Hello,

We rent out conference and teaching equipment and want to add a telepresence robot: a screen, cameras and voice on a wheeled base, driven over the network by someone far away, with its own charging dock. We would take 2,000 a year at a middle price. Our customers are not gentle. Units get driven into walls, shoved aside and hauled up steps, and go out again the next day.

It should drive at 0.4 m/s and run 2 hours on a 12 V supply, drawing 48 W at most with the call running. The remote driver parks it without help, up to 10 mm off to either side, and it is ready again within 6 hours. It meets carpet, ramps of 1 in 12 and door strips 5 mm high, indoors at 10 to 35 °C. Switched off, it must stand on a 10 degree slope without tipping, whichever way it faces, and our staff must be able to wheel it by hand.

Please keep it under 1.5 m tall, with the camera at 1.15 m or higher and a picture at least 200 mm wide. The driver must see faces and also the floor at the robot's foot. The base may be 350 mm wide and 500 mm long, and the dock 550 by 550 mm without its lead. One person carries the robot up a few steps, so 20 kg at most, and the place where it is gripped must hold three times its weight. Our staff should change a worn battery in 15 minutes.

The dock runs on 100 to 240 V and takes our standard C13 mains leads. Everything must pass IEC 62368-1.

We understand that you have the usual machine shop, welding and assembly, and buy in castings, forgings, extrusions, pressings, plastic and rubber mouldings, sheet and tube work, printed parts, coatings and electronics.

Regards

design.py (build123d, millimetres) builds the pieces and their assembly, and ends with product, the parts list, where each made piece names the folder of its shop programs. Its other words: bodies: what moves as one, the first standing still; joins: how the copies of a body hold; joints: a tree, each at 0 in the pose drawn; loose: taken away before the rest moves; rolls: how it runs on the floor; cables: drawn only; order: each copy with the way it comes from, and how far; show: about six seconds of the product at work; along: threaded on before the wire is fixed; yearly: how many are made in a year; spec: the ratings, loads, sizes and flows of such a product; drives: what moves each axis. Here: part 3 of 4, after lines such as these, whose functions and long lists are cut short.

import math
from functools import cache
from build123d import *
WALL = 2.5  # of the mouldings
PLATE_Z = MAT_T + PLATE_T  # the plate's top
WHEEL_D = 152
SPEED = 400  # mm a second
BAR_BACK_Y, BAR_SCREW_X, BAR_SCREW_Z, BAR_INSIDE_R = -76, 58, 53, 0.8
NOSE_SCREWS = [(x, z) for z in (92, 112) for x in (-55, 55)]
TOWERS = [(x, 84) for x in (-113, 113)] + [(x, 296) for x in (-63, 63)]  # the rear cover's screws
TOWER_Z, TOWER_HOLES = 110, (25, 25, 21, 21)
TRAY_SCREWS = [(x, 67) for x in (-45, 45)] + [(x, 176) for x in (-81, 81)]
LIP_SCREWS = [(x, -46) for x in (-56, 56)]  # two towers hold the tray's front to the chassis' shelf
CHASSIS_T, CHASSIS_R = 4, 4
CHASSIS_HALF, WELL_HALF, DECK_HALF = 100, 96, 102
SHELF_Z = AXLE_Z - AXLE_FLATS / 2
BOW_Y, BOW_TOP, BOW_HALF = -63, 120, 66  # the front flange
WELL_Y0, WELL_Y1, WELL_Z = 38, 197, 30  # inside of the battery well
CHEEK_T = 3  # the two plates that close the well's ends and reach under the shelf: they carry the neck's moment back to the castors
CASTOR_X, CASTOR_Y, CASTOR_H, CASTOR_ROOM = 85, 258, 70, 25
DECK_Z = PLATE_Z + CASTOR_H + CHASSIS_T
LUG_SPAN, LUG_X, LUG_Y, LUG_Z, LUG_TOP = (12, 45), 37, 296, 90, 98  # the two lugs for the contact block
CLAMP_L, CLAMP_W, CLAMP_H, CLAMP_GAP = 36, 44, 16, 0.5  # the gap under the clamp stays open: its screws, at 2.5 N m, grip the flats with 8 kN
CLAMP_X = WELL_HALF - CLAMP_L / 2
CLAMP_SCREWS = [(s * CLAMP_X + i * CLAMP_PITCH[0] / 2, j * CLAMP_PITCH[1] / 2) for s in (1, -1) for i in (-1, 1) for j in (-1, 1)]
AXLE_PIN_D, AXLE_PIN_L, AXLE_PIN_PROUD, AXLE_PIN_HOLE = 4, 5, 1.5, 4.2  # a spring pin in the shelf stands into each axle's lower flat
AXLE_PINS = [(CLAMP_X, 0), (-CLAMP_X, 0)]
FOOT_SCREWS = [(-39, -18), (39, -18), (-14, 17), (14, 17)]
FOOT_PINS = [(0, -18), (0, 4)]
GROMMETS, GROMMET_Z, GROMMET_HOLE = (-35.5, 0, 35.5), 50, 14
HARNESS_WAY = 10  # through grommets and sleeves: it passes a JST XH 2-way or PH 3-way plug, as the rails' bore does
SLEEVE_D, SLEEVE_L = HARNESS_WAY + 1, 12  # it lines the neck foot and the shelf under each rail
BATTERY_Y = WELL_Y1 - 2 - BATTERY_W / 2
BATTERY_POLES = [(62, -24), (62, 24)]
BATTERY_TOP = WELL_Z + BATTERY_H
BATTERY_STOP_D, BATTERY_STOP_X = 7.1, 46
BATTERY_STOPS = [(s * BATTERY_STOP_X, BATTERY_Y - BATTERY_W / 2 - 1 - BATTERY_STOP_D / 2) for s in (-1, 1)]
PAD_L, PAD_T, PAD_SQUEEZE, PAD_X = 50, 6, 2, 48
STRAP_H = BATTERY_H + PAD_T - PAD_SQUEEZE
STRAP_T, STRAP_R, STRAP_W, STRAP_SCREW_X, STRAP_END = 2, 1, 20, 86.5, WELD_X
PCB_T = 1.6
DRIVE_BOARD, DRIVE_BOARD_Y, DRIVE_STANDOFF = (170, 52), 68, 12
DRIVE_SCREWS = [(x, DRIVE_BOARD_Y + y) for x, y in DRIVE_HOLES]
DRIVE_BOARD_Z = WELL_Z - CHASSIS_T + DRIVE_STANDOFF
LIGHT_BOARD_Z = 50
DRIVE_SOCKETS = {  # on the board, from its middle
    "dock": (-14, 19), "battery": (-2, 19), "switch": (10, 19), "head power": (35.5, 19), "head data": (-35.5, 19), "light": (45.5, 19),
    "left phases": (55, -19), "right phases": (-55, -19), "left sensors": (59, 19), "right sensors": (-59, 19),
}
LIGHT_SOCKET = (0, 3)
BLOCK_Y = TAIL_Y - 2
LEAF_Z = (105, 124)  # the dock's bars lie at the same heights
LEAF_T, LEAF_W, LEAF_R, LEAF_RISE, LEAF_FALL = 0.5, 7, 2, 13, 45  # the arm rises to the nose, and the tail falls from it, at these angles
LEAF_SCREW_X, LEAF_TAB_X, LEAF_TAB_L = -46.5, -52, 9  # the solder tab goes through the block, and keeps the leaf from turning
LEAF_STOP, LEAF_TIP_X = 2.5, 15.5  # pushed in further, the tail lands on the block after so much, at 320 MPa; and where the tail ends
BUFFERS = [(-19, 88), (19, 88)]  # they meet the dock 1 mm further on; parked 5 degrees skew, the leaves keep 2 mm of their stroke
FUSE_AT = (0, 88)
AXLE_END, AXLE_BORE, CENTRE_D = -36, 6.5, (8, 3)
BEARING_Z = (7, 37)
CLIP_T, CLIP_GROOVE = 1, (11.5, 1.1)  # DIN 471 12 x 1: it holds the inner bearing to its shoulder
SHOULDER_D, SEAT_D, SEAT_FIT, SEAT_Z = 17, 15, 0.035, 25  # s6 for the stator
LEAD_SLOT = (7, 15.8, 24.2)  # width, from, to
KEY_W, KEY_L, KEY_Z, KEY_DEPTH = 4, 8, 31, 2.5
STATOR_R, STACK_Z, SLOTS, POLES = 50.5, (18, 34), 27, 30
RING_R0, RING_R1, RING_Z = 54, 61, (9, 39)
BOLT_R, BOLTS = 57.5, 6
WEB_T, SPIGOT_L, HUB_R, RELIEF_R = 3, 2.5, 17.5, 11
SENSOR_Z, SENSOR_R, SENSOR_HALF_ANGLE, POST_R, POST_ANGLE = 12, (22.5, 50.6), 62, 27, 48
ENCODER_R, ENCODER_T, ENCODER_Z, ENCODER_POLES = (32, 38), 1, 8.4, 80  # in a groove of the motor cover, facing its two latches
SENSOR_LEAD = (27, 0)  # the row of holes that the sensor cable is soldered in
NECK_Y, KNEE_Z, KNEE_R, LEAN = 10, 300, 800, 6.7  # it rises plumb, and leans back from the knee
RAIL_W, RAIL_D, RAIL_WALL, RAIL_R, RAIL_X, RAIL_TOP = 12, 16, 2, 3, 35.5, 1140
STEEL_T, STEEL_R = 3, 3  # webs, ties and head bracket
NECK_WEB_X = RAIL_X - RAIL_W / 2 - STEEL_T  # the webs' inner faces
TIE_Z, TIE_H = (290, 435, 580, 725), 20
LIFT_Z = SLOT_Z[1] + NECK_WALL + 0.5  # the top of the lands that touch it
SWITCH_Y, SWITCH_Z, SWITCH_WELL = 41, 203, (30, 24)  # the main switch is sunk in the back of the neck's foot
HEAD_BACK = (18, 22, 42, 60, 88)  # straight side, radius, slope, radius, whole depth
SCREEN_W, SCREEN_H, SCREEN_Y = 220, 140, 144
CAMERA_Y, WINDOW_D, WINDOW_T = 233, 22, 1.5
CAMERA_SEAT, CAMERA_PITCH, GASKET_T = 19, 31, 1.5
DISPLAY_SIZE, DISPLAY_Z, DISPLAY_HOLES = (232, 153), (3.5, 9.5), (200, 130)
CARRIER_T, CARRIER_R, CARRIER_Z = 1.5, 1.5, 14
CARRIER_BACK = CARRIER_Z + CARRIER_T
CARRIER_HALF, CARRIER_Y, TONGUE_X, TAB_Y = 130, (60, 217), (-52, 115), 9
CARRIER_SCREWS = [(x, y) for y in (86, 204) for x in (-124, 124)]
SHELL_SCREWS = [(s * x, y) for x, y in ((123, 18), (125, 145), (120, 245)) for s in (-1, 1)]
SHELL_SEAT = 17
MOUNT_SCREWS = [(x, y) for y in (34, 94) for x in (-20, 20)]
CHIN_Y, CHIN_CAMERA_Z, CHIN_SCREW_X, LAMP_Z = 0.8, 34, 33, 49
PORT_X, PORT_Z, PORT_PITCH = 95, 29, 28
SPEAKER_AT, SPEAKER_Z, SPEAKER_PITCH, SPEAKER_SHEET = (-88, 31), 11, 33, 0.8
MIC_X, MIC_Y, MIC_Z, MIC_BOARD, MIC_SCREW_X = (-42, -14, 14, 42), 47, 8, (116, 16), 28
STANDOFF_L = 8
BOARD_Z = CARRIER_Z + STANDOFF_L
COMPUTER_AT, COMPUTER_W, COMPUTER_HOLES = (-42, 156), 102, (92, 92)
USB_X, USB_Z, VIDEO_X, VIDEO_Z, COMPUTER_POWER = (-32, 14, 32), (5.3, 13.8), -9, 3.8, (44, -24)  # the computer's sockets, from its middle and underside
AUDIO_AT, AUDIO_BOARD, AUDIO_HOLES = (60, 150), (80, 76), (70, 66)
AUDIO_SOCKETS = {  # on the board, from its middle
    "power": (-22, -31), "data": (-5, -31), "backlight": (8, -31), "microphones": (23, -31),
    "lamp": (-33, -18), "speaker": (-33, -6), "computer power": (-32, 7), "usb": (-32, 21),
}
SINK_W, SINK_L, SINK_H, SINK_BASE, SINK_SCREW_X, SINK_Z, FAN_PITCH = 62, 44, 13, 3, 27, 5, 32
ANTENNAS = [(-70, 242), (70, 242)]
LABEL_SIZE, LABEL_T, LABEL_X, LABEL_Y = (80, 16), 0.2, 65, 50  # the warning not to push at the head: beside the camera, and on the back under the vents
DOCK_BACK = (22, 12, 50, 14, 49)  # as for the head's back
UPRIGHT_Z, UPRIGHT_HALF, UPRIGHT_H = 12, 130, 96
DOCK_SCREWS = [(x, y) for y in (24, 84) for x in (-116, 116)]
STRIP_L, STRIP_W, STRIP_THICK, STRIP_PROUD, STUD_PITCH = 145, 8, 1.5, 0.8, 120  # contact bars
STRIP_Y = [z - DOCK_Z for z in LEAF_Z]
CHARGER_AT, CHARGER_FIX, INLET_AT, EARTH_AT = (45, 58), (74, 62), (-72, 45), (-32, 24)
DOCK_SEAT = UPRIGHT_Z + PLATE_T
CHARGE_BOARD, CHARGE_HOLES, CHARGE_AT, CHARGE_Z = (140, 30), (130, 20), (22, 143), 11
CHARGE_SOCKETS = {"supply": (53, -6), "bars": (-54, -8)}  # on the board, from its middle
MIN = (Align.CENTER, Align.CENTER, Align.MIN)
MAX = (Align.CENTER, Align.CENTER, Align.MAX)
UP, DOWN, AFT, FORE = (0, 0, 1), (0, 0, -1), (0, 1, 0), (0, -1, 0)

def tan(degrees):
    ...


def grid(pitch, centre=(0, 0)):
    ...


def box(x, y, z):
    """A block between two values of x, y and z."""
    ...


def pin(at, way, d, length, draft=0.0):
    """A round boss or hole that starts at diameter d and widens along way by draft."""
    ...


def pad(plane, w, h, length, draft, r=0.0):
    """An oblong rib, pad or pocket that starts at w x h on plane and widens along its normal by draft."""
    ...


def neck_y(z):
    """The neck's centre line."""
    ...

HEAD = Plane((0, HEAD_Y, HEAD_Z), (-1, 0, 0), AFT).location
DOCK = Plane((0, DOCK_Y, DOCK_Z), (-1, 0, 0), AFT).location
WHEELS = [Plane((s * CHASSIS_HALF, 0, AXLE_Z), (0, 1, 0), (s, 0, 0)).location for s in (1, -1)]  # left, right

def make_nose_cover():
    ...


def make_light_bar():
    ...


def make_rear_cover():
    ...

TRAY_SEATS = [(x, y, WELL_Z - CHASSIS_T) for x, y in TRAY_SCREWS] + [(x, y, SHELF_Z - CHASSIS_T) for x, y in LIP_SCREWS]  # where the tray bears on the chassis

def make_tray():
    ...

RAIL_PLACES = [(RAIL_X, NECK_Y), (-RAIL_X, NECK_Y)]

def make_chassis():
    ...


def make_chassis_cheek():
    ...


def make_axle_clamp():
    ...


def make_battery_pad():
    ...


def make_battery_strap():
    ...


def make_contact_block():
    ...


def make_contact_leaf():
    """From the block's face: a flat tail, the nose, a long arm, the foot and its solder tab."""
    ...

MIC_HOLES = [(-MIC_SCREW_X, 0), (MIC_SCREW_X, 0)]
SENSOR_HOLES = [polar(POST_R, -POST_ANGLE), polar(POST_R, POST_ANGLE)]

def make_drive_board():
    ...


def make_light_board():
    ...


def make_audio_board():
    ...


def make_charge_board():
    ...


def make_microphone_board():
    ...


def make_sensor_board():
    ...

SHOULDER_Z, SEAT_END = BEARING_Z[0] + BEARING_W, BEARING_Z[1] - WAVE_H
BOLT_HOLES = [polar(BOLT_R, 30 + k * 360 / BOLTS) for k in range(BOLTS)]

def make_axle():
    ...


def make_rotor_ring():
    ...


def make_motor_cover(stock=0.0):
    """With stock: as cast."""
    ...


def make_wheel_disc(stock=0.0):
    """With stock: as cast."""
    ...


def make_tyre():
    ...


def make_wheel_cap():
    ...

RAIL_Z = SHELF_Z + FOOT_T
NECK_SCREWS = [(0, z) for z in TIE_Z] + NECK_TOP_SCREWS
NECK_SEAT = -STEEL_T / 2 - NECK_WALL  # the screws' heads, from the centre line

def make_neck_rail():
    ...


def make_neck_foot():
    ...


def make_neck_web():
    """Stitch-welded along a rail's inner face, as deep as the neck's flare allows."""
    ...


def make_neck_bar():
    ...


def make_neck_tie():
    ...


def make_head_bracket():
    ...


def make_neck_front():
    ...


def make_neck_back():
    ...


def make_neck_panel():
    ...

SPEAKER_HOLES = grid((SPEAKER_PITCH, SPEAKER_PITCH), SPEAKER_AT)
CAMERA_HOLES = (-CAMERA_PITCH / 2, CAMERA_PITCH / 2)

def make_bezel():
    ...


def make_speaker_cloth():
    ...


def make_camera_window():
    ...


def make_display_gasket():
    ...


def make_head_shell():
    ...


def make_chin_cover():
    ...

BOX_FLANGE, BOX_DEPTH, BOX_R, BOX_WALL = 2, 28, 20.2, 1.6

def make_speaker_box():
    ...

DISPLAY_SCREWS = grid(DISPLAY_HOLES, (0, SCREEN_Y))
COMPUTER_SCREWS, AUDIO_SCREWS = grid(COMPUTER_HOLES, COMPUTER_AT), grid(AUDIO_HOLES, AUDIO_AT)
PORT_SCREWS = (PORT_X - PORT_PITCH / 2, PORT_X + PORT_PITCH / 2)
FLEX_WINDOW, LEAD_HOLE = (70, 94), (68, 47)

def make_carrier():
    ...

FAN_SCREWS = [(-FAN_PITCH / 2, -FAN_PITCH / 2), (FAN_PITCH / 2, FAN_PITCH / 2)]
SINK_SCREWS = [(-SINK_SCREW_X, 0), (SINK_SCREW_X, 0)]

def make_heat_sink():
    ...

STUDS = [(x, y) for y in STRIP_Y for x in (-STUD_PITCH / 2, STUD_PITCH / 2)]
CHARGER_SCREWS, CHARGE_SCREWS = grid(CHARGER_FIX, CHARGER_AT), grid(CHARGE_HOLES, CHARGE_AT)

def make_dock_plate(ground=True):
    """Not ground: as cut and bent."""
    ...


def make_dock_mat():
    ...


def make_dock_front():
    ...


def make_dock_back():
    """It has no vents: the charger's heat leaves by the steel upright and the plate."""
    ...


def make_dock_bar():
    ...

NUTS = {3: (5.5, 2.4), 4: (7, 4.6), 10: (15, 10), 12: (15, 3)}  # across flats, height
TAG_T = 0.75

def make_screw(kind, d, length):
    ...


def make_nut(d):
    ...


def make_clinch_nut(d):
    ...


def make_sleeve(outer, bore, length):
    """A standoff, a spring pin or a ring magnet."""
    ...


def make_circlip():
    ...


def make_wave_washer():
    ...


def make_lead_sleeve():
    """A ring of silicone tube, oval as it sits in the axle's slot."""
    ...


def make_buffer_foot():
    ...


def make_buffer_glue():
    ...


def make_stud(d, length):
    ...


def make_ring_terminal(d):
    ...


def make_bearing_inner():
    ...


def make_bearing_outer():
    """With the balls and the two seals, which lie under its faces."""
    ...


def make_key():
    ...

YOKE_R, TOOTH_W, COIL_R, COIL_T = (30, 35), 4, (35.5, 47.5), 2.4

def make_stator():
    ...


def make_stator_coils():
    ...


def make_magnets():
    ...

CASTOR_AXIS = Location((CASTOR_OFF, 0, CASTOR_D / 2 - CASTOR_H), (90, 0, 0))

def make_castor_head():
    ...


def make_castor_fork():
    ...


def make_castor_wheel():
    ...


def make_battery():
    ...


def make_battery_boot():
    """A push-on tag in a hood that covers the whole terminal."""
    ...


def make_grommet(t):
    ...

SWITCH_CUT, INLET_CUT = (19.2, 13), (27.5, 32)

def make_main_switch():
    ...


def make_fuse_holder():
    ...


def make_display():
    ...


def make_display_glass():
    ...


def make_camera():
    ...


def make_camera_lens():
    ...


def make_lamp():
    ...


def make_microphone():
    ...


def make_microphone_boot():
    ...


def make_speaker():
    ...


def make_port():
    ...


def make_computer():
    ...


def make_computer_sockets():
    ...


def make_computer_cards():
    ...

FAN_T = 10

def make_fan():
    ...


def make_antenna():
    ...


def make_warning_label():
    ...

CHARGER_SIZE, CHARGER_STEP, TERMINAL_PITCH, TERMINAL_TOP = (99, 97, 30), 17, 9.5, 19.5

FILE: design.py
TERMINALS = [(CHARGER_SIZE[0] / 2 - CHARGER_STEP / 2, 7.75 - CHARGER_SIZE[1] / 2 + k * TERMINAL_PITCH) for k in range(5)]  # plus, minus, earth, neutral, live


def make_charger():
    long, wide, high = CHARGER_SIZE
    with BuildPart() as charger:
        add([box((-long / 2, long / 2 - CHARGER_STEP), (-wide / 2, wide / 2), (0, high)), box((-long / 2, long / 2), (-wide / 2, wide / 2), (0, 2.5))])
        with Locations(*TERMINALS):
            Box(CHARGER_STEP, TERMINAL_PITCH, TERMINAL_TOP - 2.5, align=MIN)
            Cylinder(3.3, TERMINAL_TOP, align=MIN)
        with Locations((-CHARGER_STEP / 2, 0, high)):
            with GridLocations(8, 8, 8, 10):
                Cylinder(2.5, 2, mode=Mode.SUBTRACT)
        with GridLocations(*CHARGER_FIX, 2, 2):
            Cylinder(1.5, 4, align=MIN, mode=Mode.SUBTRACT)
    return charger.part


INLET_PINS = [(-7, 3), (7, 3), (0, 7)]  # live, neutral, earth
INLET_MOUTH = [(-12.3, -3.3), (12.3, -3.3), (12.3, 8.3), (7.3, 13.3), (-7.3, 13.3), (-12.3, 8.3)]


def make_inlet():
    with BuildPart() as inlet:
        with BuildSketch():
            RectangleRounded(31, 36, 2)
        extrude(amount=3)
        with BuildSketch():
            RectangleRounded(INLET_CUT[0] - 0.4, INLET_CUT[1] - 0.4, 2.3)
        extrude(amount=-24)
        with BuildSketch(Plane.XY.offset(3)):
            Polygon(*INLET_MOUTH, align=None)
        extrude(amount=-16.5, mode=Mode.SUBTRACT)
        with Locations(*[(x, y, -24) for x, y in INLET_PINS]):
            Box(0.8, 6.3, 16)
        with Locations(*[(x, y, -13.5) for x, y in INLET_PINS]):  # IEC 60320 C14
            Box(2, 4, 13, align=MIN)
        with BuildSketch(Plane.XZ):  # snaps
            Polygon((13.2, -WALL), (13.2, -9), (14.4, -WALL), align=None)
            mirror(about=Plane.YZ)
        extrude(amount=4, both=True)
        with BuildSketch(Plane.XY.offset(3)):  # fuse drawer
            with Locations((0, -10.2)):
                Rectangle(24, 8)
                Rectangle(23, 7, mode=Mode.SUBTRACT)
        extrude(amount=-1.5, mode=Mode.SUBTRACT)
    return inlet.part


def make_cord_socket():
    with BuildPart() as socket:
        with BuildSketch(Plane.XY.offset(3)):
            Polygon(*INLET_MOUTH, align=None)
        extrude(amount=-16.5)
        add([pad(Plane((0, 5, 3)), 28, 20, 24, -10, 6), pin((0, 5, 27), UP, 11, 14, -5)])
        with Locations(*[(x, y, -13.5) for x, y in INLET_PINS]):  # its contacts grip the pins
            Box(1.94, 4, 15, align=MIN, mode=Mode.SUBTRACT)
    return socket.part


def make_mains_plug():
    with BuildPart() as plug:
        add([pad(Plane.XY, 26, 27, 5, 0, 8), pad(Plane.XY.offset(5), 26, 27, 21, -16, 8), pin((0, 0, 26), UP, 11, 20, -4)])
        with Locations((-6.35, 5.2), (6.35, 5.2)):  # NEMA 5-15P
            Box(1.5, 6.35, 17.5, align=MAX)
        with Locations((0, -6.7)):
            Cylinder(2.4, 20.6, align=MAX)
    return plug.part


# ---------------------------------------------------------------- assembly

SCREWS = {  # standard, diameter, length. The robot's machine screws carry a locking patch
    "Clamp screw": ("ISO4762", 6, 25), "Foot screw": ("ISO4762", 6, 16), "Mount screw": ("ISO7380", 5, 8), "Strap screw": ("ISO4762", 5, 8),
    "Tray screw": ("ISO7380", 4, 10), "Cover screw": ("ISO7045", 3, 8), "Disc screw": ("ISO7045", 3, 8), "Sensor screw": ("ISO7045", 2, 6),
    "Drive board screw": ("ISO7045", 3, 6), "Head board screw": ("ISO7045", 3, 6), "Display screw": ("ISO7045", 3, 6), "Sink screw": ("ISO7045", 3, 6),
    "Port screw": ("ISO7045", 3, 6), "Chin screw": ("ISO7045", 3, 6), "Fan screw": ("ISO7045", 3, 16), "Charger screw": ("ISO7045", 3, 4),
    "Nose screw": ("TAPPING", 3.5, 16), "Tower screw": ("TAPPING", 3.5, 16), "Block screw": ("TAPPING", 3.5, 13), "Dock screw": ("TAPPING", 3.5, 13),
    "Neck screw": ("TAPPING", 2.9, 13), "Shell screw": ("TAPPING", 2.9, 13), "Carrier screw": ("TAPPING", 2.9, 9.5), "Speaker screw": ("TAPPING", 2.9, 9.5), "Charge board screw": ("TAPPING", 2.9, 9.5),
    "Light screw": ("TAPPING", 2.2, 9.5), "Leaf screw": ("TAPPING", 2.2, 6.5), "Camera screw": ("TAPPING", 2.2, 6.5), "Microphone screw": ("TAPPING", 2.2, 6.5),
}


def screw(name):
    return make_screw(*SCREWS[name])


def facing(at, way=UP):
    """A place whose z points along way."""
    return Plane(at, (1, 0, 0), way).location


def level(places, z, way=UP, frame=Location()):
    return [frame * facing((x, y, z), way) for x, y in places]


def upright(places, y, way, frame=Location()):
    return [frame * facing((x, y, z), way) for x, z in places]


def in_wheels(places, z, way=UP):
    return [place for wheel in WHEELS for place in level(places, z, way, wheel)]


def edgewise(x):
    """The place of a plate that is drawn in y and z, and begins at x."""
    return Plane.YZ.offset(x).location


CASTOR_PLACES = [(CASTOR_X, CASTOR_Y), (-CASTOR_X, CASTOR_Y)]
CASTORS = [Location((x, y, DECK_Z - CHASSIS_T), (0, 0, -90)) for x, y in CASTOR_PLACES]
STRAP_SCREWS = [(-STRAP_SCREW_X, BATTERY_Y), (STRAP_SCREW_X, BATTERY_Y)]
CHIN_SCREWS = [(-CHIN_SCREW_X, CHIN_CAMERA_Z), (CHIN_SCREW_X, CHIN_CAMERA_Z)]
CAMERAS = [HEAD * Pos(0, CAMERA_Y, CAMERA_SEAT), HEAD * facing((0, CHIN_Y + CAMERA_SEAT, CHIN_CAMERA_Z), AFT)]  # forward, downward
MICROPHONES = level([(x, MIC_Y) for x in MIC_X], MIC_Z, DOWN, HEAD)
COMPUTER = HEAD * Pos(*COMPUTER_AT, BOARD_Z)
SPEAKER_BACK = SPEAKER_Z + SPEAKER_SHEET
INLET = DOCK * Pos(*INLET_AT, DOCK_BACK[-1])
CORD_D = 6.4
CORD_LOOP = [(-100, 570, 200), (-310, 600, 100), (-470, 470, 70), (-380, 305, 45), (-300, 330, 35), (-380, 440, 60)]  # corners on the floor, with their radii
PLUG_AT = (-380, 545, 13)
BAR_TAG_Z = WALL + NUTS[3][1]  # each terminal lies between two nuts, so that no plastic carries its pressure

if __name__ == "__main__":
    axle, key, stator, coils, sensor_board, inner_ring, outer_ring = make_axle(), make_key(), make_stator(), make_stator_coils(), make_sensor_board(), make_bearing_inner(), make_bearing_outer()
    ring, magnets, motor_cover, disc, tyre, cap = make_rotor_ring(), make_magnets(), make_motor_cover(), make_wheel_disc(), make_tyre(), make_wheel_cap()
    clamp, leaf, rail, tie, bar, window = make_axle_clamp(), make_contact_leaf(), make_neck_rail(), make_neck_tie(), make_dock_bar(), make_camera_window()
    castor_head, castor_fork, castor_wheel, camera, lens = make_castor_head(), make_castor_fork(), make_castor_wheel(), make_camera(), make_camera_lens()

    assembly = Compound(children=[
        Location() * make_chassis(),  # Chassis-1
        *[edgewise(x) * make_chassis_cheek() for x in (WELL_HALF, -WELL_HALF - CHEEK_T)],  # Chassis cheek
        *[place * make_sleeve(AXLE_PIN_D, 2.4, AXLE_PIN_L) for place in level(AXLE_PINS, SHELF_Z + AXLE_PIN_PROUD, DOWN)],  # Axle pin
        *[place * make_clinch_nut(6) for place in level(CLAMP_SCREWS + FOOT_SCREWS, SHELF_Z - CHASSIS_T, DOWN)],  # Shelf nut
        *[place * make_clinch_nut(5) for place in level(STRAP_SCREWS, WELL_Z - CHASSIS_T, DOWN)],  # Strap nut
        *[place * make_clinch_nut(4) for place in level(TRAY_SCREWS, WELL_Z) + level(LIP_SCREWS, SHELF_Z)],  # Tray nut
        *[place * make_sleeve(4.2, 3, DRIVE_STANDOFF) for place in level(DRIVE_SCREWS, WELL_Z - CHASSIS_T)],  # Drive standoff
        *[place * make_sleeve(BATTERY_STOP_D, 4, 10) for place in level(BATTERY_STOPS, WELL_Z - CHASSIS_T)],  # Battery stop
        *[place * make_grommet(CHASSIS_T) for place in upright([(x, GROMMET_Z) for x in GROMMETS], WELL_Y0, AFT)],  # Grommet
        *[wheel * axle for wheel in WHEELS],  # Axle
        *[wheel * Pos(SEAT_D / 2 - KEY_DEPTH, 0, KEY_Z) * key for wheel in WHEELS],  # Key
        *[wheel * make_lead_sleeve() for wheel in WHEELS],  # Lead sleeve
        *[wheel * stator for wheel in WHEELS],  # Stator
        *[wheel * coils for wheel in WHEELS],  # Stator winding
        *[wheel * Pos(0, 0, SENSOR_Z) * sensor_board for wheel in WHEELS],  # Sensor board
        *[place * screw("Sensor screw") for place in in_wheels(SENSOR_HOLES, SENSOR_Z, DOWN)],  # Sensor screw
        *[wheel * Pos(0, 0, z) * inner_ring for wheel in WHEELS for z in BEARING_Z],  # Bearing inner ring
        *[wheel * Pos(0, 0, z) * outer_ring for wheel in WHEELS for z in BEARING_Z],  # Bearing outer ring
        *[wheel * Pos(0, 0, BEARING_Z[0] - CLIP_T) * make_circlip() for wheel in WHEELS],  # Circlip
        *[wheel * Pos(0, 0, SEAT_END) * make_wave_washer() for wheel in WHEELS],  # Wave washer
        *[wheel * ring for wheel in WHEELS],  # Rotor ring
        *[wheel * magnets for wheel in WHEELS],  # Rotor magnets
        *[wheel * motor_cover for wheel in WHEELS],  # Motor cover
        *[wheel * Pos(0, 0, ENCODER_Z) * make_sleeve(2 * ENCODER_R[1], 2 * ENCODER_R[0], ENCODER_T) for wheel in WHEELS],  # Encoder ring
        *[wheel * disc for wheel in WHEELS],  # Wheel disc
        *[place * screw("Cover screw") for place in in_wheels(BOLT_HOLES, RING_Z[0] - WEB_T, DOWN)],  # Cover screw
        *[place * screw("Disc screw") for place in in_wheels(BOLT_HOLES, RING_Z[1] + WEB_T)],  # Disc screw
        *[wheel * tyre for wheel in WHEELS],  # Tyre
        *[wheel * cap for wheel in WHEELS],  # Wheel cap
        *[Pos(s * CLAMP_X, 0, SHELF_Z + CLAMP_GAP) * clamp for s in (1, -1)],  # Axle clamp
        *[place * screw("Clamp screw") for place in level(CLAMP_SCREWS, SHELF_Z + CLAMP_GAP + CLAMP_H)],  # Clamp screw
        *[place * castor_head for place in CASTORS],  # Castor head
        *[place * castor_fork for place in CASTORS],  # Castor fork
        *[place * castor_wheel for place in CASTORS],  # Castor wheel
        *[place * make_nut(10) for place in level(CASTOR_PLACES, DECK_Z)],  # Castor nut
        Pos(0, DRIVE_BOARD_Y, DRIVE_BOARD_Z) * make_drive_board(),  # Drive board-1
        *[place * screw("Drive board screw") for place in level(DRIVE_SCREWS, DRIVE_BOARD_Z + PCB_T)],  # Drive board screw
        Pos(0, BATTERY_Y, WELL_Z) * make_battery(),  # Battery-1
        *[Pos(x, BATTERY_Y + y, BATTERY_TOP) * make_battery_boot() for x, y in BATTERY_POLES],  # Battery boot
        *[facing((s * PAD_X, BATTERY_Y, WELL_Z + STRAP_H), DOWN) * make_battery_pad() for s in (-1, 1)],  # Battery pad
        Pos(0, BATTERY_Y, WELL_Z) * make_battery_strap(),  # Battery strap-1
        *[place * screw("Strap screw") for place in level(STRAP_SCREWS, WELL_Z + STRAP_T)],  # Strap screw
        Location() * make_contact_block(),  # Contact block-1
        *[place * screw("Block screw") for place in upright([(-LUG_X, LUG_Z), (LUG_X, LUG_Z)], LUG_Y - CHASSIS_T, FORE)],  # Block screw
        *[Pos(0, BLOCK_Y, z) * leaf for z in LEAF_Z],  # Contact leaf
        *[place * screw("Leaf screw") for place in upright([(LEAF_SCREW_X, z) for z in LEAF_Z], BLOCK_Y + LEAF_T, AFT)],  # Leaf screw
        *[place * make_buffer_foot() for place in upright(BUFFERS, BLOCK_Y, FORE)],  # Buffer
        *[place * make_buffer_glue() for place in upright(BUFFERS, BLOCK_Y, FORE)],  # Buffer adhesive
        upright([FUSE_AT], BLOCK_Y, AFT)[0] * make_fuse_holder(),  # Fuse holder-1
        upright([FUSE_AT], BLOCK_Y - WALL, FORE)[0] * make_nut(12),  # Fuse holder nut-1
        Location() * make_nose_cover(),  # Nose cover-1
        *[place * screw("Nose screw") for place in upright(NOSE_SCREWS, BOW_Y, AFT)],  # Nose screw
        Location() * make_light_bar(),  # Light bar-1
        facing((0, BAR_BACK_Y + PCB_T, LIGHT_BOARD_Z), FORE) * make_light_board(),  # Light board-1
        *[place * screw("Light screw") for place in upright([(-BAR_SCREW_X, BAR_SCREW_Z), (BAR_SCREW_X, BAR_SCREW_Z)], BAR_BACK_Y + PCB_T, AFT)],  # Light screw
        Location() * make_tray(),  # Tray-1
        *[facing((x, y, z - WALL), DOWN) * screw("Tray screw") for x, y, z in TRAY_SEATS],  # Tray screw
        Location() * make_rear_cover(),  # Rear cover-1
        *[place * screw("Tower screw") for place in level(TOWERS, TOWER_Z - WALL, DOWN)],  # Tower screw
        Pos(0, 0, SHELF_Z) * make_neck_foot(),  # Neck foot-1
        *[place * make_sleeve(5, 3, 10) for place in level(FOOT_PINS, RAIL_Z, DOWN)],  # Foot pin
        *[place * make_sleeve(SLEEVE_D, HARNESS_WAY, SLEEVE_L) for place in level(RAIL_PLACES, RAIL_Z, DOWN)],  # Harness sleeve
        *[place * screw("Foot screw") for place in level(FOOT_SCREWS, RAIL_Z)],  # Foot screw
        *[place * rail for place in level(RAIL_PLACES, RAIL_Z)],  # Neck rail
        *[edgewise(x) * make_neck_web() for x in (NECK_WEB_X, -NECK_WEB_X - STEEL_T)],  # Neck web
        Pos(0, neck_y(LIFT_Z), LIFT_Z) * make_neck_bar(),  # Neck bar-1
        *[facing((0, neck_y(z) + STEEL_T / 2, z), FORE) * tie for z in TIE_Z],  # Neck tie
        HEAD * make_head_bracket(),  # Head bracket-1
        Location() * make_neck_front(),  # Neck front-1
        Location() * make_neck_back(),  # Neck back-1
        facing((0, SWITCH_Y, SWITCH_Z), AFT) * make_main_switch(),  # Main switch-1
        *[facing((x, neck_y(z) + NECK_SEAT, z), FORE) * screw("Neck screw") for x, z in NECK_SCREWS],  # Neck screw
        Location() * make_neck_panel(),  # Neck panel-1
        HEAD * make_carrier(),  # Carrier-1
        *[place * make_clinch_nut(5) for place in level(MOUNT_SCREWS, CARRIER_Z, DOWN, HEAD)],  # Mount nut
        *[place * make_clinch_nut(3) for place in upright(CHIN_SCREWS, TAB_Y + CARRIER_T, AFT, HEAD)],  # Chin nut
        *[place * make_sleeve(4.2, 3, STANDOFF_L) for place in level(COMPUTER_SCREWS + AUDIO_SCREWS, CARRIER_Z, UP, HEAD)],  # Head standoff
        *[place * screw("Mount screw") for place in level(MOUNT_SCREWS, CARRIER_BACK + STEEL_T, UP, HEAD)],  # Mount screw
        HEAD * Pos(*LEAD_HOLE, CARRIER_BACK) * make_grommet(CARRIER_T),  # Head grommet-1
        HEAD * Pos(0, SCREEN_Y) * make_display(),  # Display-1
        HEAD * Pos(0, SCREEN_Y) * make_display_glass(),  # Display glass-1
        *[place * screw("Display screw") for place in level(DISPLAY_SCREWS, CARRIER_BACK, UP, HEAD)],  # Display screw
        COMPUTER * make_computer(),  # Computer-1
        COMPUTER * make_computer_sockets(),  # Computer sockets-1
        COMPUTER * make_computer_cards(),  # Computer cards-1
        COMPUTER * Pos(0, 0, SINK_Z) * make_heat_sink(),  # Heat sink-1
        *[place * screw("Sink screw") for place in level(SINK_SCREWS, SINK_Z + SINK_BASE, UP, COMPUTER)],  # Sink screw
        COMPUTER * Pos(0, 0, SINK_Z + SINK_H) * make_fan(),  # Fan-1
        *[place * screw("Fan screw") for place in level(FAN_SCREWS, SINK_Z + SINK_H + FAN_T, UP, COMPUTER)],  # Fan screw
        HEAD * Pos(*AUDIO_AT, BOARD_Z) * make_audio_board(),  # Audio board-1
        *[place * screw("Head board screw") for place in level(COMPUTER_SCREWS + AUDIO_SCREWS, BOARD_Z + PCB_T, UP, HEAD)],  # Head board screw
        HEAD * facing((PORT_X, TAB_Y + CARRIER_T, PORT_Z), AFT) * make_port(),  # Service port-1
        *[place * screw("Port screw") for place in upright([(x, PORT_Z) for x in PORT_SCREWS], TAB_Y, FORE, HEAD)],  # Port screw
        HEAD * make_bezel(),  # Bezel-1
        *[place * screw("Carrier screw") for place in level(CARRIER_SCREWS, CARRIER_BACK, UP, HEAD)],  # Carrier screw
        HEAD * Pos(0, SCREEN_Y, WALL) * make_display_gasket(),  # Display gasket-1
        HEAD * make_speaker_cloth(),  # Speaker cloth-1
        *[place * window for place in (HEAD * Pos(0, CAMERA_Y), HEAD * facing((0, CHIN_Y, CHIN_CAMERA_Z), AFT))],  # Camera window
        *[place * camera for place in CAMERAS],  # Camera
        *[place * lens for place in CAMERAS],  # Camera lens
        *[place * Pos(x, 0, PCB_T) * screw("Camera screw") for place in CAMERAS for x in CAMERA_HOLES],  # Camera screw
        *[place * make_antenna() for place in level(ANTENNAS, WALL, UP, HEAD)],  # Antenna
        *[place * make_warning_label() for place in (HEAD * facing((LABEL_X, CAMERA_Y, 0), DOWN), HEAD * Pos(0, LABEL_Y, HEAD_BACK[-1]))],  # Warning label
        HEAD * facing((0, MIC_Y, MIC_Z + PCB_T), DOWN) * make_microphone_board(),  # Microphone board-1
        *[place * make_microphone() for place in MICROPHONES],  # Microphone
        *[place * make_microphone_boot() for place in MICROPHONES],  # Microphone boot
        *[HEAD * Pos(x, MIC_Y, MIC_Z + PCB_T) * screw("Microphone screw") for x, _ in MIC_HOLES],  # Microphone screw
        HEAD * facing((*SPEAKER_AT, SPEAKER_BACK), DOWN) * make_speaker(),  # Speaker-1
        HEAD * Pos(*SPEAKER_AT, SPEAKER_BACK) * make_speaker_box(),  # Speaker box-1
        *[place * screw("Speaker screw") for place in level(SPEAKER_HOLES, SPEAKER_BACK + BOX_FLANGE, UP, HEAD)],  # Speaker screw
        HEAD * make_chin_cover(),  # Chin cover-1
        HEAD * facing((0, CHIN_Y + WALL + 1, LAMP_Z), FORE) * make_lamp(),  # Floor lamp-1
        *[place * screw("Chin screw") for place in upright(CHIN_SCREWS, TAB_Y - WALL, FORE, HEAD)],  # Chin screw
        HEAD * make_head_shell(),  # Head shell-1
        *[place * screw("Shell screw") for place in level(SHELL_SCREWS, SHELL_SEAT + WALL, UP, HEAD)],  # Shell screw
        Location() * make_dock_plate(),  # Dock plate-1
        Location() * make_dock_mat(),  # Dock mat-1
        DOCK * Pos(*EARTH_AT, UPRIGHT_Z) * make_stud(4, 10),  # Earth stud-1
        *[DOCK * Location((*EARTH_AT, DOCK_SEAT + k * TAG_T), (0, 0, 180 - 90 * k)) * make_ring_terminal(4) for k in range(2)],  # Earth terminal
        DOCK * Pos(*EARTH_AT, DOCK_SEAT + 2 * TAG_T) * make_nut(4),  # Earth nut-1
        DOCK * Location((*CHARGER_AT, DOCK_SEAT), (0, 0, 180)) * make_charger(),  # Charger-1
        *[place * screw("Charger screw") for place in level(CHARGER_SCREWS, UPRIGHT_Z, DOWN, DOCK)],  # Charger screw
        DOCK * make_dock_front(),  # Dock front-1
        *[DOCK * Pos(0, y, -STRIP_PROUD) * bar for y in STRIP_Y],  # Dock bar
        *[place * make_stud(3, 10) for place in level(STUDS, -STRIP_PROUD, UP, DOCK)],  # Bar stud
        *[place * make_nut(3) for place in level(STUDS, WALL, UP, DOCK)],  # Bar nut
        *[place * make_ring_terminal(3) for place in level(STUDS[::2], BAR_TAG_Z, UP, DOCK)],  # Bar terminal
        *[place * make_nut(3) for place in level(STUDS[::2], BAR_TAG_Z + TAG_T, UP, DOCK)],  # Terminal nut
        DOCK * Pos(*CHARGE_AT, CHARGE_Z) * make_charge_board(),  # Charge board-1
        *[place * screw("Charge board screw") for place in level(CHARGE_SCREWS, CHARGE_Z + PCB_T, UP, DOCK)],  # Charge board screw
        DOCK * make_dock_back(),  # Dock back-1
        *[place * screw("Dock screw") for place in level(DOCK_SCREWS, DOCK_SEAT + WALL, UP, DOCK)],  # Dock screw
        INLET * make_inlet(),  # Mains inlet-1
        INLET * make_cord_socket(),  # Cord socket-1
        Plane(PLUG_AT, UP, FORE).location * make_mains_plug(),  # Mains plug-1
    ])


def made(material, finish, **more):
    return {"material": material, "finish": finish, **more}


def bought(name, finish, grams, material=None, **more):
    return {"bought": name, "finish": finish, "grams": grams, **({"material": material} if material else {}), **more}


def tapped(d, pitch, places, z0, z1, male=False):
    return [{"male": male, "d": d, "pitch": pitch, "from": [x, y, z0], "to": [x, y, z1]} for x, y in places]


def copies(name, *numbers):
    """Names of copies: copies(name, n) gives the first n, copies(name, a, b) those from a to b."""
    return [f"{name}-{k}" for k in range(numbers[0] if len(numbers) > 1 else 1, numbers[-1] + 1)]


def share(name, count, k):
    """The copies of wheel k, which has count of them."""
    return copies(name, (k - 1) * count + 1, k * count)


def each(names, other, how):
    return [[name, other, how] for name in names]


def put(names, way=None, travel=40, **more):
    return {"put": [names] if isinstance(names, str) else names, **({"from": list(way), "travel": travel} if way else {}), **more}


def cable(d, colour, corners, frame=Location(), body="robot"):
    """A cable that runs straight between corners, and turns each with a radius of a little over three diameters, or the corner's own."""
    points = [(frame * Pos(*c[:3])).position for c in corners]
    ways = [(b - a).normalized() for a, b in zip(points, points[1:])]
    through = [(points[0], ways[0])]
    for corner, p, a, b in zip(corners[1:], points[1:], ways, ways[1:]):
        lead = (corner[3] if len(corner) > 3 else 3.2 * d) * tan(a.get_angle(b) / 2)
        through += [(p - a * lead, a), (p + b * lead, b)]
    through += [(points[-1], ways[-1])]
    return {"d": d, "finish": f"{colour} plastic", "through": [[body, [round(v, 2) for v in p], [round(v, 4) for v in way]] for p, way in through]}


def drive_socket(name, high, aside=0):
    x, y = DRIVE_SOCKETS[name]
    return x + aside, DRIVE_BOARD_Y + y, DRIVE_BOARD_Z + PCB_T + high


def audio_socket(name, high, aside=0):
    x, y = AUDIO_SOCKETS[name]
    return AUDIO_AT[0] + x + aside, AUDIO_AT[1] + y, BOARD_Z + PCB_T + high


def charge_socket(name, high, aside):
    x, y = CHARGE_SOCKETS[name]
    return CHARGE_AT[0] + x + aside, CHARGE_AT[1] + y, CHARGE_Z + PCB_T + high


def bar_lead(y, colour, aside):
    """From the charge board down to a bar's terminal."""
    x, _, z = top = charge_socket("bars", 20, aside)
    return cable(2.2, colour, [charge_socket("bars", 9, aside), top, (x, y, z), (x, y, BAR_TAG_Z + 1.65), (STUDS[0][0] + 9.5, y, BAR_TAG_Z + 1.65)], DOCK, "dock")


def into_computer(column, high, lead=12):
    """The last two corners of a cable that is plugged into the computer from below."""
    x, y, z = COMPUTER_AT[0] + column, COMPUTER_AT[1] - 50, BOARD_Z + high
    return [(x, y - lead, z), (x, y + 1, z)]


def motor_leads(k, side):
    """Phases and sensor cable: through the slot in the axle, along its bore, and over the shelf to the drive board.
    Each has a plug at its outer end only: its bare end is threaded through circlip, rotor and axle, and soldered inside."""
    slot, low, high = LEAD_SLOT[2] - LEAD_SLOT[0] / 2, -1.3, 1.55
    inside = lambda *corners: [tuple((WHEELS[k - 1] * Pos(*corner)).position) for corner in corners]
    phases = inside((COIL_R[0] - 2, low, STACK_Z[0] - 2), (25, low, STACK_Z[0] - 2), (16, low, slot), (0, low, slot), (0, low, AXLE_END - 10))
    sensors = inside((SENSOR_LEAD[0], high, SENSOR_Z + PCB_T + 1), (14, high, slot), (0, high, slot), (0, high, AXLE_END - 13.5), (60, high, AXLE_END - 13.5))
    plugs = drive_socket(f"{side} phases", 9), drive_socket(f"{side} sensors", 6)
    return [cable(d, colour, [*run, (*plug[:2], run[-1][2]), plug]) for d, colour, run, plug in ((3, "black", phases, plugs[0]), (2.5, "grey", sensors, plugs[1]))]


def to_grommet(name, grommet, high=14):
    """From a socket on the drive board, in a loop to a grommet."""
    x, y, z = drive_socket(name, 6)
    return [(x, y, z), (x, y, z + high), (grommet, y - 20, z + high), (grommet, y - 38, GROMMET_Z)]


def switch_lead(aside, tab):
    """From the drive board up through the collar to a tab of the main switch."""
    x, y, _ = socket = drive_socket("switch", 9, aside)
    return cable(2.5, "red", [socket, (x, y, 90), (tab, 10, 140), (tab, 10, SWITCH_Z), (tab, SWITCH_Y - 19, SWITCH_Z)])


def neck_harness(s, name, socket, over):
    """A sheathed cable, from the drive board through a grommet and up one rail, whose ends are deburred, to the audio board. Its plugs pass every hole on the way."""
    head = [tuple((HEAD * Pos(*p)).position) for p in (*over, (*audio_socket(socket, 0)[:2], over[-1][2]), audio_socket(socket, 8))]
    rise = [*to_grommet(name, s * RAIL_X, 16), (s * RAIL_X, NECK_Y, GROMMET_Z), (s * RAIL_X, NECK_Y, KNEE_Z, KNEE_R)]
    return cable(4, "black", rise + [(s * RAIL_X, neck_y(RAIL_TOP + 16), RAIL_TOP + 16), *head])


def bearing(n):
    return [f"Bearing inner ring-{n}", f"Bearing outer ring-{n}"]


def motor_steps(k):
    out = 3 - 2 * k
    inside, outside = (-out, 0, 0), (out, 0, 0)
    cover = [put(f"Motor cover-{k}"), put(bearing(2 * k - 1), outside, 20), put(f"Encoder ring-{k}", outside, 10)]
    rotor = [put(f"Rotor ring-{k}"), put(f"Rotor magnets-{k}", outside), {"group": f"cover {k}", "steps": cover}, put(f"@cover {k}", inside, 20), put(share("Cover screw", BOLTS, k), inside, 15)]
    disc = [put(f"Wheel disc-{k}"), put(f"Tyre-{k}", outside, 20), put(bearing(2 * k), inside, 20)]
    return {"group": f"motor {k}", "steps": [
        put(f"Axle-{k}"), put([f"Key-{k}", f"Lead sleeve-{k}"], AFT, 10), put([f"Stator-{k}", f"Stator winding-{k}"], outside), put(f"Sensor board-{k}", inside, 60), put(share("Sensor screw", 2, k), inside, 15),
        {"group": f"rotor {k}", "steps": rotor}, put(f"@rotor {k}", inside, 90), put(f"Circlip-{k}", inside, 50), put(f"Wave washer-{k}", outside, 20),
        {"group": f"disc {k}", "steps": disc}, put(f"@disc {k}", outside, 20), put(share("Disc screw", BOLTS, k), outside, 20), put(f"Wheel cap-{k}", outside, 20),
    ]}


def wheel_joins(k):
    joins = [[f"Stator-{k}", f"Axle-{k}", "press"], [f"Lead sleeve-{k}", f"Axle-{k}", "glue"], [f"Rotor magnets-{k}", f"Rotor ring-{k}", "glue"], [f"Encoder ring-{k}", f"Motor cover-{k}", "glue"]]
    joins += [[f"Tyre-{k}", f"Wheel disc-{k}", "overmould"], [f"Wheel cap-{k}", f"Wheel disc-{k}", "snap"], [f"Circlip-{k}", f"Axle-{k}", "snap"]]
    return joins + [[f"Bearing outer ring-{2 * k - 1}", f"Motor cover-{k}", "press"], [f"Bearing outer ring-{2 * k}", f"Wheel disc-{k}", "press"]]


SIDES = {1: "left", 2: "right"}
BLACK, SILVER, NECK_GREY = "#17181a plastic", "#aaa8a5 paint", "#8e8d8b paint"
MADE = {
    "Chassis": made("mild steel S235", "zinc steel"),
    "Chassis cheek": made("mild steel S235", "zinc steel"),
    "Axle": made("steel C45", "blackened steel"),
    "Axle clamp": made("aluminium 6061-T6", "aluminium"),
    "Rotor ring": made("mild steel S235", "blackened steel"),
    "Motor cover": made("aluminium A380", "aluminium"),
    "Wheel disc": made("aluminium A380", "aluminium"),
    "Tyre": made("rubber NR", "black rubber"),
    "Wheel cap": made("ABS", "#38393b plastic"),
    "Sensor board": made("FR4", "green plastic"),
    "Drive board": made("FR4", "green plastic"),
    "Light board": made("FR4", "green plastic"),
    "Audio board": made("FR4", "green plastic"),
    "Microphone board": made("FR4", "green plastic"),
    "Charge board": made("FR4", "green plastic"),
    "Battery pad": made("foam", "black foam"),
    "Battery strap": made("steel DC01", "black paint"),
    "Contact block": made("PA6-GF30 V0", BLACK),
    "Contact leaf": made("phosphor bronze", "nickel", flexible=True),
    "Nose cover": made("ABS V0", SILVER),
    "Light bar": made("PC", "#22f0a0 plastic"),
    "Tray": made("ABS V0", BLACK),
    "Rear cover": made("ABS V0", BLACK),
    "Neck foot": made("mild steel S235", "black paint"),
    "Neck rail": made("mild steel S235", "black paint"),
    "Neck web": made("mild steel S235", "black paint"),
    "Neck bar": made("mild steel S235", "black paint"),
    "Neck tie": made("mild steel S235", "black paint"),
    "Head bracket": made("mild steel S235", "black paint"),
    "Neck front": made("PC-ABS V0", NECK_GREY),
    "Neck back": made("PC-ABS V0", NECK_GREY),
    "Neck panel": made("ABS V0", "#84807b plastic"),
    "Carrier": made("aluminium 5052-H32", "aluminium"),
    "Heat sink": made("aluminium 6063-T6", "aluminium"),
    "Bezel": made("PC-ABS V0", BLACK),
    "Head shell": made("PC-ABS V0", BLACK),
    "Chin cover": made("PC-ABS V0", BLACK),
    "Speaker box": made("ABS V0", BLACK),
    "Speaker cloth": made("felt", "#101113 felt"),
    "Display gasket": made("foam", "black foam"),
    "Camera window": made("acrylic", "clear"),
    "Dock plate": made("mild steel S235", "#1d1d1e paint"),
    "Dock mat": made("rubber EPDM", "black rubber"),
    "Dock front": made("ABS V0", BLACK),
    "Dock back": made("ABS V0", BLACK),
    "Dock bar": made("brass C260", "nickel"),
}
STATOR = "frameless outer-rotor brushless motor 108 x 20, 27 slots, 30 poles, 12 V 40 W, 1.5 N m, 4 N m peak"  # wound for 1.1 N m/A and 3.3 ohm
CASTOR = "swivel castor, stem or bolt hole 50 x 18, M10 x 15, 40 kg"
DISPLAY = "LCD module 10.1 inch, eDP 3.3 V 1 W, with dimmable LED backlight 12 V 3 W"
COMPUTER_NAME = "single-board computer 102 x 102 with Wi-Fi and eDP panel output, 12 V 11 W"
CAMERA = "wide-angle USB camera module 38 x 24, M12 lens, 5 V 0.7 W"
BUFFER = "self-adhesive rubber foot 20 x 10, 6 kg"
FUSE = "panel fuse holder 5 x 20, M12, with 10 A fuse"
BOUGHT = {
    **{name: {"bought": f"{kind} {'M' * (kind != 'TAPPING')}{d}x{length}"} for name, (kind, d, length) in SCREWS.items()},
    **{name: {"bought": kind} for name, kind in (
        ("Shelf nut", "CLINCH M6"), ("Strap nut", "CLINCH M5"), ("Mount nut", "CLINCH M5"), ("Tray nut", "CLINCH M4"), ("Chin nut", "CLINCH M3"),
        ("Drive standoff", "STANDOFF M3x12"), ("Head standoff", "STANDOFF M3x8"), ("Battery stop", "STANDOFF M4x10"), ("Earth stud", "STUD M4x10"), ("Bar stud", "STUD M3x10"),
        ("Bar nut", "ISO4032 M3"), ("Terminal nut", "ISO4032 M3"),
        ("Bearing inner ring", "BEARING 6001"), ("Bearing outer ring", "BEARING 6001"), ("Floor lamp", "LED 3"),
    )},
    "Castor nut": bought("serrated flange nut M10, class 8, zinc plated, DIN 6923", "zinc steel", 13, "steel, class 8", threads=tapped(10, 1.5, [(0, 0)], 0, NUTS[10][1])),
    "Earth nut": bought("serrated flange nut M4, class 8, zinc plated", "zinc steel", 1.5, "steel, class 8", threads=tapped(4, 0.7, [(0, 0)], 0, NUTS[4][1])),
    "Buffer": bought(BUFFER, "black rubber", 2.5, "polyurethane"),
    "Buffer adhesive": bought(BUFFER, "clear", 0.06, "acrylic adhesive", flexible=True),
    "Key": bought("parallel key DIN6885 A 4 x 4 x 8, steel C45", "steel", 1),
    "Foot pin": bought("slotted spring pin ISO 8752 5 x 10", "blackened steel", 1, "spring steel"),
    "Axle pin": bought("slotted spring pin ISO 8752 4 x 5", "blackened steel", 0.3, "spring steel"),
    "Circlip": bought("shaft circlip DIN 471 12 x 1, groove 11.5 x 1.1", "blackened spring steel", 0.5, "spring steel"),
    "Wave washer": bought("wave spring washer 12 x 18 x 0.2, for 12 mm shaft, 25 N", "bright steel", 0.2, "spring steel", flexible=True),
    "Battery boot": bought("fully insulated push-on tag 6.3 x 0.8 with hood", "white plastic", 1.5, "PVC"),
    "Grommet": bought("push-in rubber cable bush, 14 mm hole, 10 mm bore, 4 mm panel", "black rubber", 1, "rubber"),
    "Head grommet": bought("push-in rubber cable bush, 14 mm hole, 10 mm bore, 1.5 mm panel", "black rubber", 1, "rubber"),
    "Harness sleeve": bought("silicone sleeving 11 x 10, cut to 12", "grey rubber", 0.2, "silicone"),
    "Lead sleeve": bought("silicone sleeving 8 x 7, cut to 5", "grey rubber", 0.1, "silicone"),
    "Stator": bought(STATOR, "steel", 470, threads=tapped(2, 0.4, SENSOR_HOLES, SENSOR_Z + PCB_T, SENSOR_Z + PCB_T + 6)),
    "Stator winding": bought(STATOR, "copper", 210),
    "Rotor magnets": bought(STATOR, "nickel", 140),
    "Encoder ring": bought(f"multipole encoder ring magnet 76 x 64 x 1, {ENCODER_POLES} poles on its face", "dark grey plastic", 5),
    "Castor head": bought(CASTOR, "zinc steel", 37, "zinc steel", threads=tapped(10, 1.5, [(0, 0)], 0, 15, True)),
    "Castor fork": bought(CASTOR, "zinc steel", 57, "zinc steel"),
    "Castor wheel": bought(CASTOR, "dark grey rubber", 32, "rubber"),
    "Battery": bought("sealed lead-acid battery 12 V 15 Ah, 151 x 98 x 95", "#2c2d30 plastic", 4400, "ABS"),
    "Main switch": bought("rectangular rocker switch 21 x 15, cut-out 19.2 x 13, 1-pole, 10 A", BLACK, 5, "PA6"),
    "Fuse holder": bought(FUSE, BLACK, 7, threads=tapped(12, 1, [(0, 0)], 0, -10, True)),
    "Fuse holder nut": bought("panel nut M12 x 1", BLACK, 1, "PA6", threads=tapped(12, 1, [(0, 0)], 0, 3)),
    "Display": bought(DISPLAY, "zinc steel", 230, threads=tapped(3, 0.5, grid(DISPLAY_HOLES), CARRIER_Z, CARRIER_Z - 6)),
    "Display glass": bought(DISPLAY, "#5aa0f5 plastic", 90, "glass"),
    "Computer": bought(COMPUTER_NAME, "green plastic", 80, threads=tapped(3, 0.5, SINK_SCREWS, SINK_Z, 0)),
    "Computer sockets": bought(COMPUTER_NAME, "nickel", 30),
    "Computer cards": bought(COMPUTER_NAME, "black plastic", 15),
    "Fan": bought("fan 12 V 1 W, 40 mm square", "black plastic", 15),
    "Service port": bought("panel USB type A socket with lead", "black plastic", 12, threads=tapped(3, 0.5, [(-PORT_PITCH / 2, 0), (PORT_PITCH / 2, 0)], 0, 7)),

    "Camera": bought(CAMERA, "black plastic", 6, threads=tapped(12, 0.5, [(0, 0)], -1, -9)),
    "Camera lens": bought(CAMERA, "#2b2440 plastic", 5, threads=tapped(12, 0.5, [(0, 0)], -3, -11, True)),
    "Antenna": bought("self-adhesive Wi-Fi antenna 46 x 11 with coaxial lead", "black plastic", 1),
    "Warning label": bought("self-adhesive polyester label 80 x 16, printed: do not push here, tips over", "#f2b90c plastic", 0.4),
    "Microphone": bought("electret microphone for board mounting, 6 mm", "aluminium", 0.2),
    "Microphone boot": bought("rubber holder for a 6 mm microphone capsule", "black rubber", 0.2, "rubber"),
    "Speaker": bought("speech loudspeaker, 40 mm square, 4 ohm 3 W", "zinc steel", 38),
    "Charger": bought("enclosed power supply 24 V 75 W, 3.2 A, 99 x 97 x 30", "aluminium", 250, threads=tapped(3, 0.5, grid(CHARGER_FIX), 0, 2)),  # screws may enter it by 2 only
    "Earth terminal": bought("bare crimp ring terminal M4, 0.5-1.5 mm2", "tin", 0.6, "copper, tinned"),
    "Bar terminal": bought("bare crimp ring terminal M3, 0.5-1.5 mm2", "tin", 0.4, "copper, tinned"),
    "Mains inlet": bought("IEC appliance inlet C14, 10 A, with fuse, snap-in, 2.5 mm panel", "black plastic", 16, "PA6"),
    "Cord socket": bought("IEC C13 connector of a mains cord, 10 A", "black plastic", 25, "PVC"),
    "Mains plug": bought("moulded NEMA 5-15P plug of a mains cord, 10 A", "black plastic", 35, "PVC"),
}
WHEEL_PIECES = {"Rotor ring": 1, "Rotor magnets": 1, "Motor cover": 1, "Encoder ring": 1, "Wheel disc": 1, "Tyre": 1, "Wheel cap": 1, "Bearing outer ring": 2, "Cover screw": BOLTS, "Disc screw": BOLTS}
DOCK_PIECES = {
    "Dock plate": 1, "Dock mat": 1, "Earth stud": 1, "Earth terminal": 2, "Earth nut": 1, "Charger": 1, "Charger screw": 4, "Dock front": 1, "Dock bar": 2, "Bar stud": 4,
    "Bar terminal": 2, "Bar nut": 4, "Terminal nut": 2, "Charge board": 1, "Charge board screw": 4, "Dock back": 1, "Dock screw": 4, "Mains inlet": 1, "Cord socket": 1, "Mains plug": 1,
}
POLE_X, POLE_Z = BATTERY_POLES[0][0] - 8, BATTERY_TOP + 2.9
MINUS_Y, PLUS_Y = (BATTERY_Y + y for _, y in BATTERY_POLES)
TAB_Z, SCREW_TOP = DOCK_BACK[-1] - 29, DOCK_SEAT + TERMINAL_TOP + 1
PLUS, MINUS, EARTH, NEUTRAL, LIVE = [(CHARGER_AT[0] - x, CHARGER_AT[1] - y, SCREW_TOP) for x, y in TERMINALS]
COMPUTER_PLUG = (COMPUTER_AT[0] + COMPUTER_POWER[0], COMPUTER_AT[1] + COMPUTER_POWER[1], BOARD_Z + PCB_T + 5)
CORD_END = tuple((INLET * Pos(0, 5, 41)).position)
PAIR = ((-1, "red"), (1, "black"))
SPEAKER_LEAD = [(3, 16.4, 22), (3, 16.4, 30), (0.7, 13, 35), (0.7, 13, 48)]
MIC_LEAD = [(MIC_BOARD[0] / 2 - 1.5, MIC_Y, MIC_Z - 1.5), (*LEAD_HOLE, MIC_Z - 1.5), (*LEAD_HOLE, 24), (83, 90, 40)]
FLEX_AT = (FLEX_WINDOW[1] - 8, DISPLAY_Z[1] + 1.5)
LEAF_SWING = {"at": [LEAF_TIP_X, BLOCK_Y + LEAF_STOP, LEAF_Z[0]], "axis": list(UP), "angle": -14}  # the tail goes under its bridge, then the foot is swung forward onto the block
LIVE_TAB, NEUTRAL_TAB, EARTH_TAB = [(INLET_AT[0] + x, INLET_AT[1] + y, TAB_Z) for x, y in INLET_PINS]

product = {
    "name": "On its charging dock",
    "yearly": 2000,
    "pieces": {**{name: {"folder": name.lower().replace(" ", "_"), **piece} for name, piece in MADE.items()}, **BOUGHT},
    "bodies": {
        "robot": ["Chassis-1"],
        **{f"{side} wheel": [copy for name, count in WHEEL_PIECES.items() for copy in share(name, count, k)] for k, side in SIDES.items()},
        **{f"{side} fork": [f"Castor fork-{k}"] for k, side in SIDES.items()},
        **{f"{side} castor": [f"Castor wheel-{k}"] for k, side in SIDES.items()},
        "dock": [copy for name, count in DOCK_PIECES.items() for copy in copies(name, count)],
    },
    "joins": [
        *wheel_joins(1), *wheel_joins(2),
        # Clinch nuts, standoffs and studs lock by sheet metal that flows into their groove, and spring pins are wider when free; all are drawn size on size
        *each(copies("Shelf nut", 12) + copies("Strap nut", 2) + copies("Tray nut", 6) + copies("Drive standoff", 6) + copies("Battery stop", 2) + copies("Axle pin", 2), "Chassis-1", "press"),
        *each(copies("Chassis cheek", 2), "Chassis-1", "weld"),  # MIG fillets of WELD_LEG inside the well and under the shelf, before plating; the nearest nut is 5.5 from a cheek
        *each(copies("Battery boot", 2), "Battery-1", "press"),  # pushed on by hand and held by their sprung tags
        *each(copies("Grommet", 3), "Chassis-1", "snap"), *each(copies("Battery pad", 2), "Battery strap-1", "glue"),
        ["Main switch-1", "Neck back-1", "snap"], *each(copies("Buffer adhesive", 2), "Contact block-1", "glue"),
        *[join for k in (1, 2) for join in each(["Neck foot-1", f"Neck web-{k}", "Neck bar-1", "Head bracket-1"], f"Neck rail-{k}", "weld")],
        *[join for name in copies("Neck web", 2) for join in each(["Neck foot-1"] + copies("Neck tie", len(TIE_Z)), name, "weld")],
        *each(copies("Foot pin", 2), "Neck foot-1", "press"), *each(copies("Harness sleeve", 2), "Neck foot-1", "glue"),
        ["Head grommet-1", "Carrier-1", "snap"], ["Neck panel-1", "Neck front-1", "glue"],  # the panel is held by double-sided tape
        *each(copies("Mount nut", 4) + copies("Chin nut", 2) + copies("Head standoff", 8), "Carrier-1", "press"),
        *each(["Display gasket-1", "Speaker cloth-1", "Camera window-1"] + copies("Antenna", 2), "Bezel-1", "glue"),
        ["Warning label-1", "Bezel-1", "glue"], ["Warning label-2", "Head shell-1", "glue"],
        *each(["Camera window-2", "Floor lamp-1"], "Chin cover-1", "glue"), *[[f"Camera lens-{k}", f"Camera-{k}", "glue"] for k in (1, 2)],
        *each(copies("Microphone", 4), "Microphone board-1", "solder"),
        *each(["Computer sockets-1", "Computer cards-1"], "Computer-1", "solder"),  # as bought; the cards plug into soldered sockets
        ["Dock mat-1", "Dock plate-1", "glue"], ["Earth stud-1", "Dock plate-1", "press"], *[[f"Bar stud-{k}", f"Dock bar-{(k + 1) // 2}", "press"] for k in range(1, 5)],
        ["Mains inlet-1", "Dock back-1", "snap"],
        ["Cord socket-1", "Mains inlet-1", "press"],  # plugged in by hand and held by its sprung contacts
    ],
    "joints": [
        *[{"name": f"{side} wheel", "type": "hinge", "on": "robot", "moves": f"{side} wheel", "at": list(WHEELS[k - 1].position), "axis": [1, 0, 0]} for k, side in SIDES.items()],
        *[{"name": f"{side} swivel", "type": "hinge", "on": "robot", "moves": f"{side} fork", "at": list(CASTORS[k - 1].position), "axis": [0, 0, 1]} for k, side in SIDES.items()],
        *[{"name": f"{side} castor", "type": "hinge", "on": f"{side} fork", "moves": f"{side} castor", "at": list((CASTORS[k - 1] * CASTOR_AXIS).position), "axis": [1, 0, 0]} for k, side in SIDES.items()],
        {"name": "park", "type": "slide", "on": "robot", "moves": "dock", "at": [0, 0, PLATE_Z], "axis": [0, 1, 0], "range": [0, 700], "loose": True},
    ],
    # Direct drive: 4 N m at 3.6 A from rest, and 2 N m left at full speed. The bearings between axle and wheel carry the load.
    "drives": [{"joint": f"{side} wheel", "by": [f"Stator-{k}", f"Rotor magnets-{k}"], "rated": 1.5, "peak": 4, "speed": round(math.degrees(2 * SPEED / WHEEL_D)), "brake": False} for k, side in SIDES.items()],
    "rolls": {"along": [0, -1, 0], "wheels": [pair for k, side in SIDES.items() for pair in ([f"{side} wheel", f"Tyre-{k}"], [f"{side} castor", f"Castor wheel-{k}"])]},
    # Mains, 100 to 240 V: cord, fused inlet, charger, in a walled room of the closed dock. The dock's plate and the charger are earthed at the stud.
    # Dock rail, 24 V 3 A: from the charger to the charge board, which gives 4.3 A at most, through a switch and a 6.3 A fuse. The bars carry 0.1 mA until it finds the robot's thermistor across them; it looks again four times a second.
    # Charge rail: dock bars, contact leaves, and an ideal diode on the drive board that keeps the leaves dead when away. It joins the battery ahead of the switch: 14.6 V for 2 hours, then 13.65 V, less 24 and 18 mV for each degree over 25.
    # Battery rail, 10.5 to 15 V: battery, 10 A fuse, drive board, main switch, and a cut-off that watches the battery ahead of the switch. It drops every load under 10.5 V, and only then waits for 12.2 V.
    # Motor rail, 7.2 A peak: from the battery rail through a transistor that blocks when the robot is off, so that pushed wheels feed nothing but the idle gate drivers, up to 1.8 m/s. When on, braking current goes back to the battery. The controller slows the robot, and caps the motors' current, wherever the whole robot would pass 48 W.
    # There is no stop button. The switch cuts drives and head, on the dock too, where the battery goes on charging; the controller shorts the windings when commands cease.
    # Each motor, 3.6 A peak: three half bridges on the drive board, with a motor timer of their own, by a three-core cable through its axle. There are no friction brakes: switched off, the robot is wheeled by hand.
    # Each sensor board, 3.3 V 20 mA: three Hall latches and a two-channel encoder, by a seven-core cable through the axle to the controller.
    # Light board, 12 V 45 mA: a 0.5 A fuse and a low-side switch on the drive board, through the middle grommet.
    # Head rail, 2 A at the battery's voltage: from a 3 A fuse up the left neck rail to the audio board; the RS-485 link runs up the right one.
    # From the audio board: a steady 12 V, stepped up and down again, for computer (0.9 A) and backlight (0.25 A, with ground, enable and dimming lines); speaker, microphones (2.6 V bias, 24 bit), floor lamp, and USB to the computer.
    # From the computer: eDP video with the panel's 3.3 V 0.3 A, two cameras, service port (5 V), fan 12 V 0.1 A, two antennas.
    # Each job on a board has a plug of its own kind. Drive board: battery XT30, dock Micro-Fit 2, switch VH 2, phases VH 3, head XH 2, light PH 2, link PH 3, sensors PH 7.
    # Audio board: head XH 2, computer XH 4, backlight GH 4, lamp ZH 2, speaker PH 2, link PH 3, USB PH 4, microphones PH 6. Charge board: supply VH 2, bars Micro-Fit 2.
    # The leads' plugs and push-on tags, but for the battery's, are not drawn: each lead ends in its socket or on its tab
    "cables": [
        *motor_leads(1, "left"), *motor_leads(2, "right"),
        neck_harness(1, "head power", "power", [(0, 100, 74)]), neck_harness(-1, "head data", "data", [(50, 96, 68)]),
        cable(3, "black", [*to_grommet("light", 0, 30), (0, 20, GROMMET_Z), *[(0, y, LIGHT_BOARD_Z + LIGHT_SOCKET[1]) for y in (-40, BAR_BACK_Y + PCB_T + 6)]]),
        cable(3, "red", [(POLE_X, PLUS_Y, POLE_Z), (30, PLUS_Y, POLE_Z), (FUSE_AT[0] - 3, 215, POLE_Z), (FUSE_AT[0] - 3, 255, FUSE_AT[1]), (FUSE_AT[0] - 3, BLOCK_Y - 32, FUSE_AT[1])]),
        cable(3, "red", [(FUSE_AT[0] + 3, BLOCK_Y - 32, FUSE_AT[1]), (FUSE_AT[0] + 3, 250, FUSE_AT[1]), (84, 212, 104), (84, 87, 104), drive_socket("battery", 64.4, 2.5), drive_socket("battery", 9, 2.5)]),
        cable(3, "black", [(POLE_X, MINUS_Y, POLE_Z), (30, MINUS_Y, POLE_Z), (*drive_socket("battery", 0, -2.5)[:2], POLE_Z), drive_socket("battery", 9, -2.5)]),
        switch_lead(-2, 0), switch_lead(2, 7),
        *[cable(2.5, colour, [(LEAF_TAB_X, BLOCK_Y - LEAF_TAB_L + 1, z), (LEAF_TAB_X, 270, z), (-84, 212, z - 10), (-84, 87, z - 10), (*drive_socket("dock", 0, aside)[:2], z - 10), drive_socket("dock", 9, aside)]) for z, colour, aside in zip(LEAF_Z, ("black", "red"), (1.5, -1.5))],
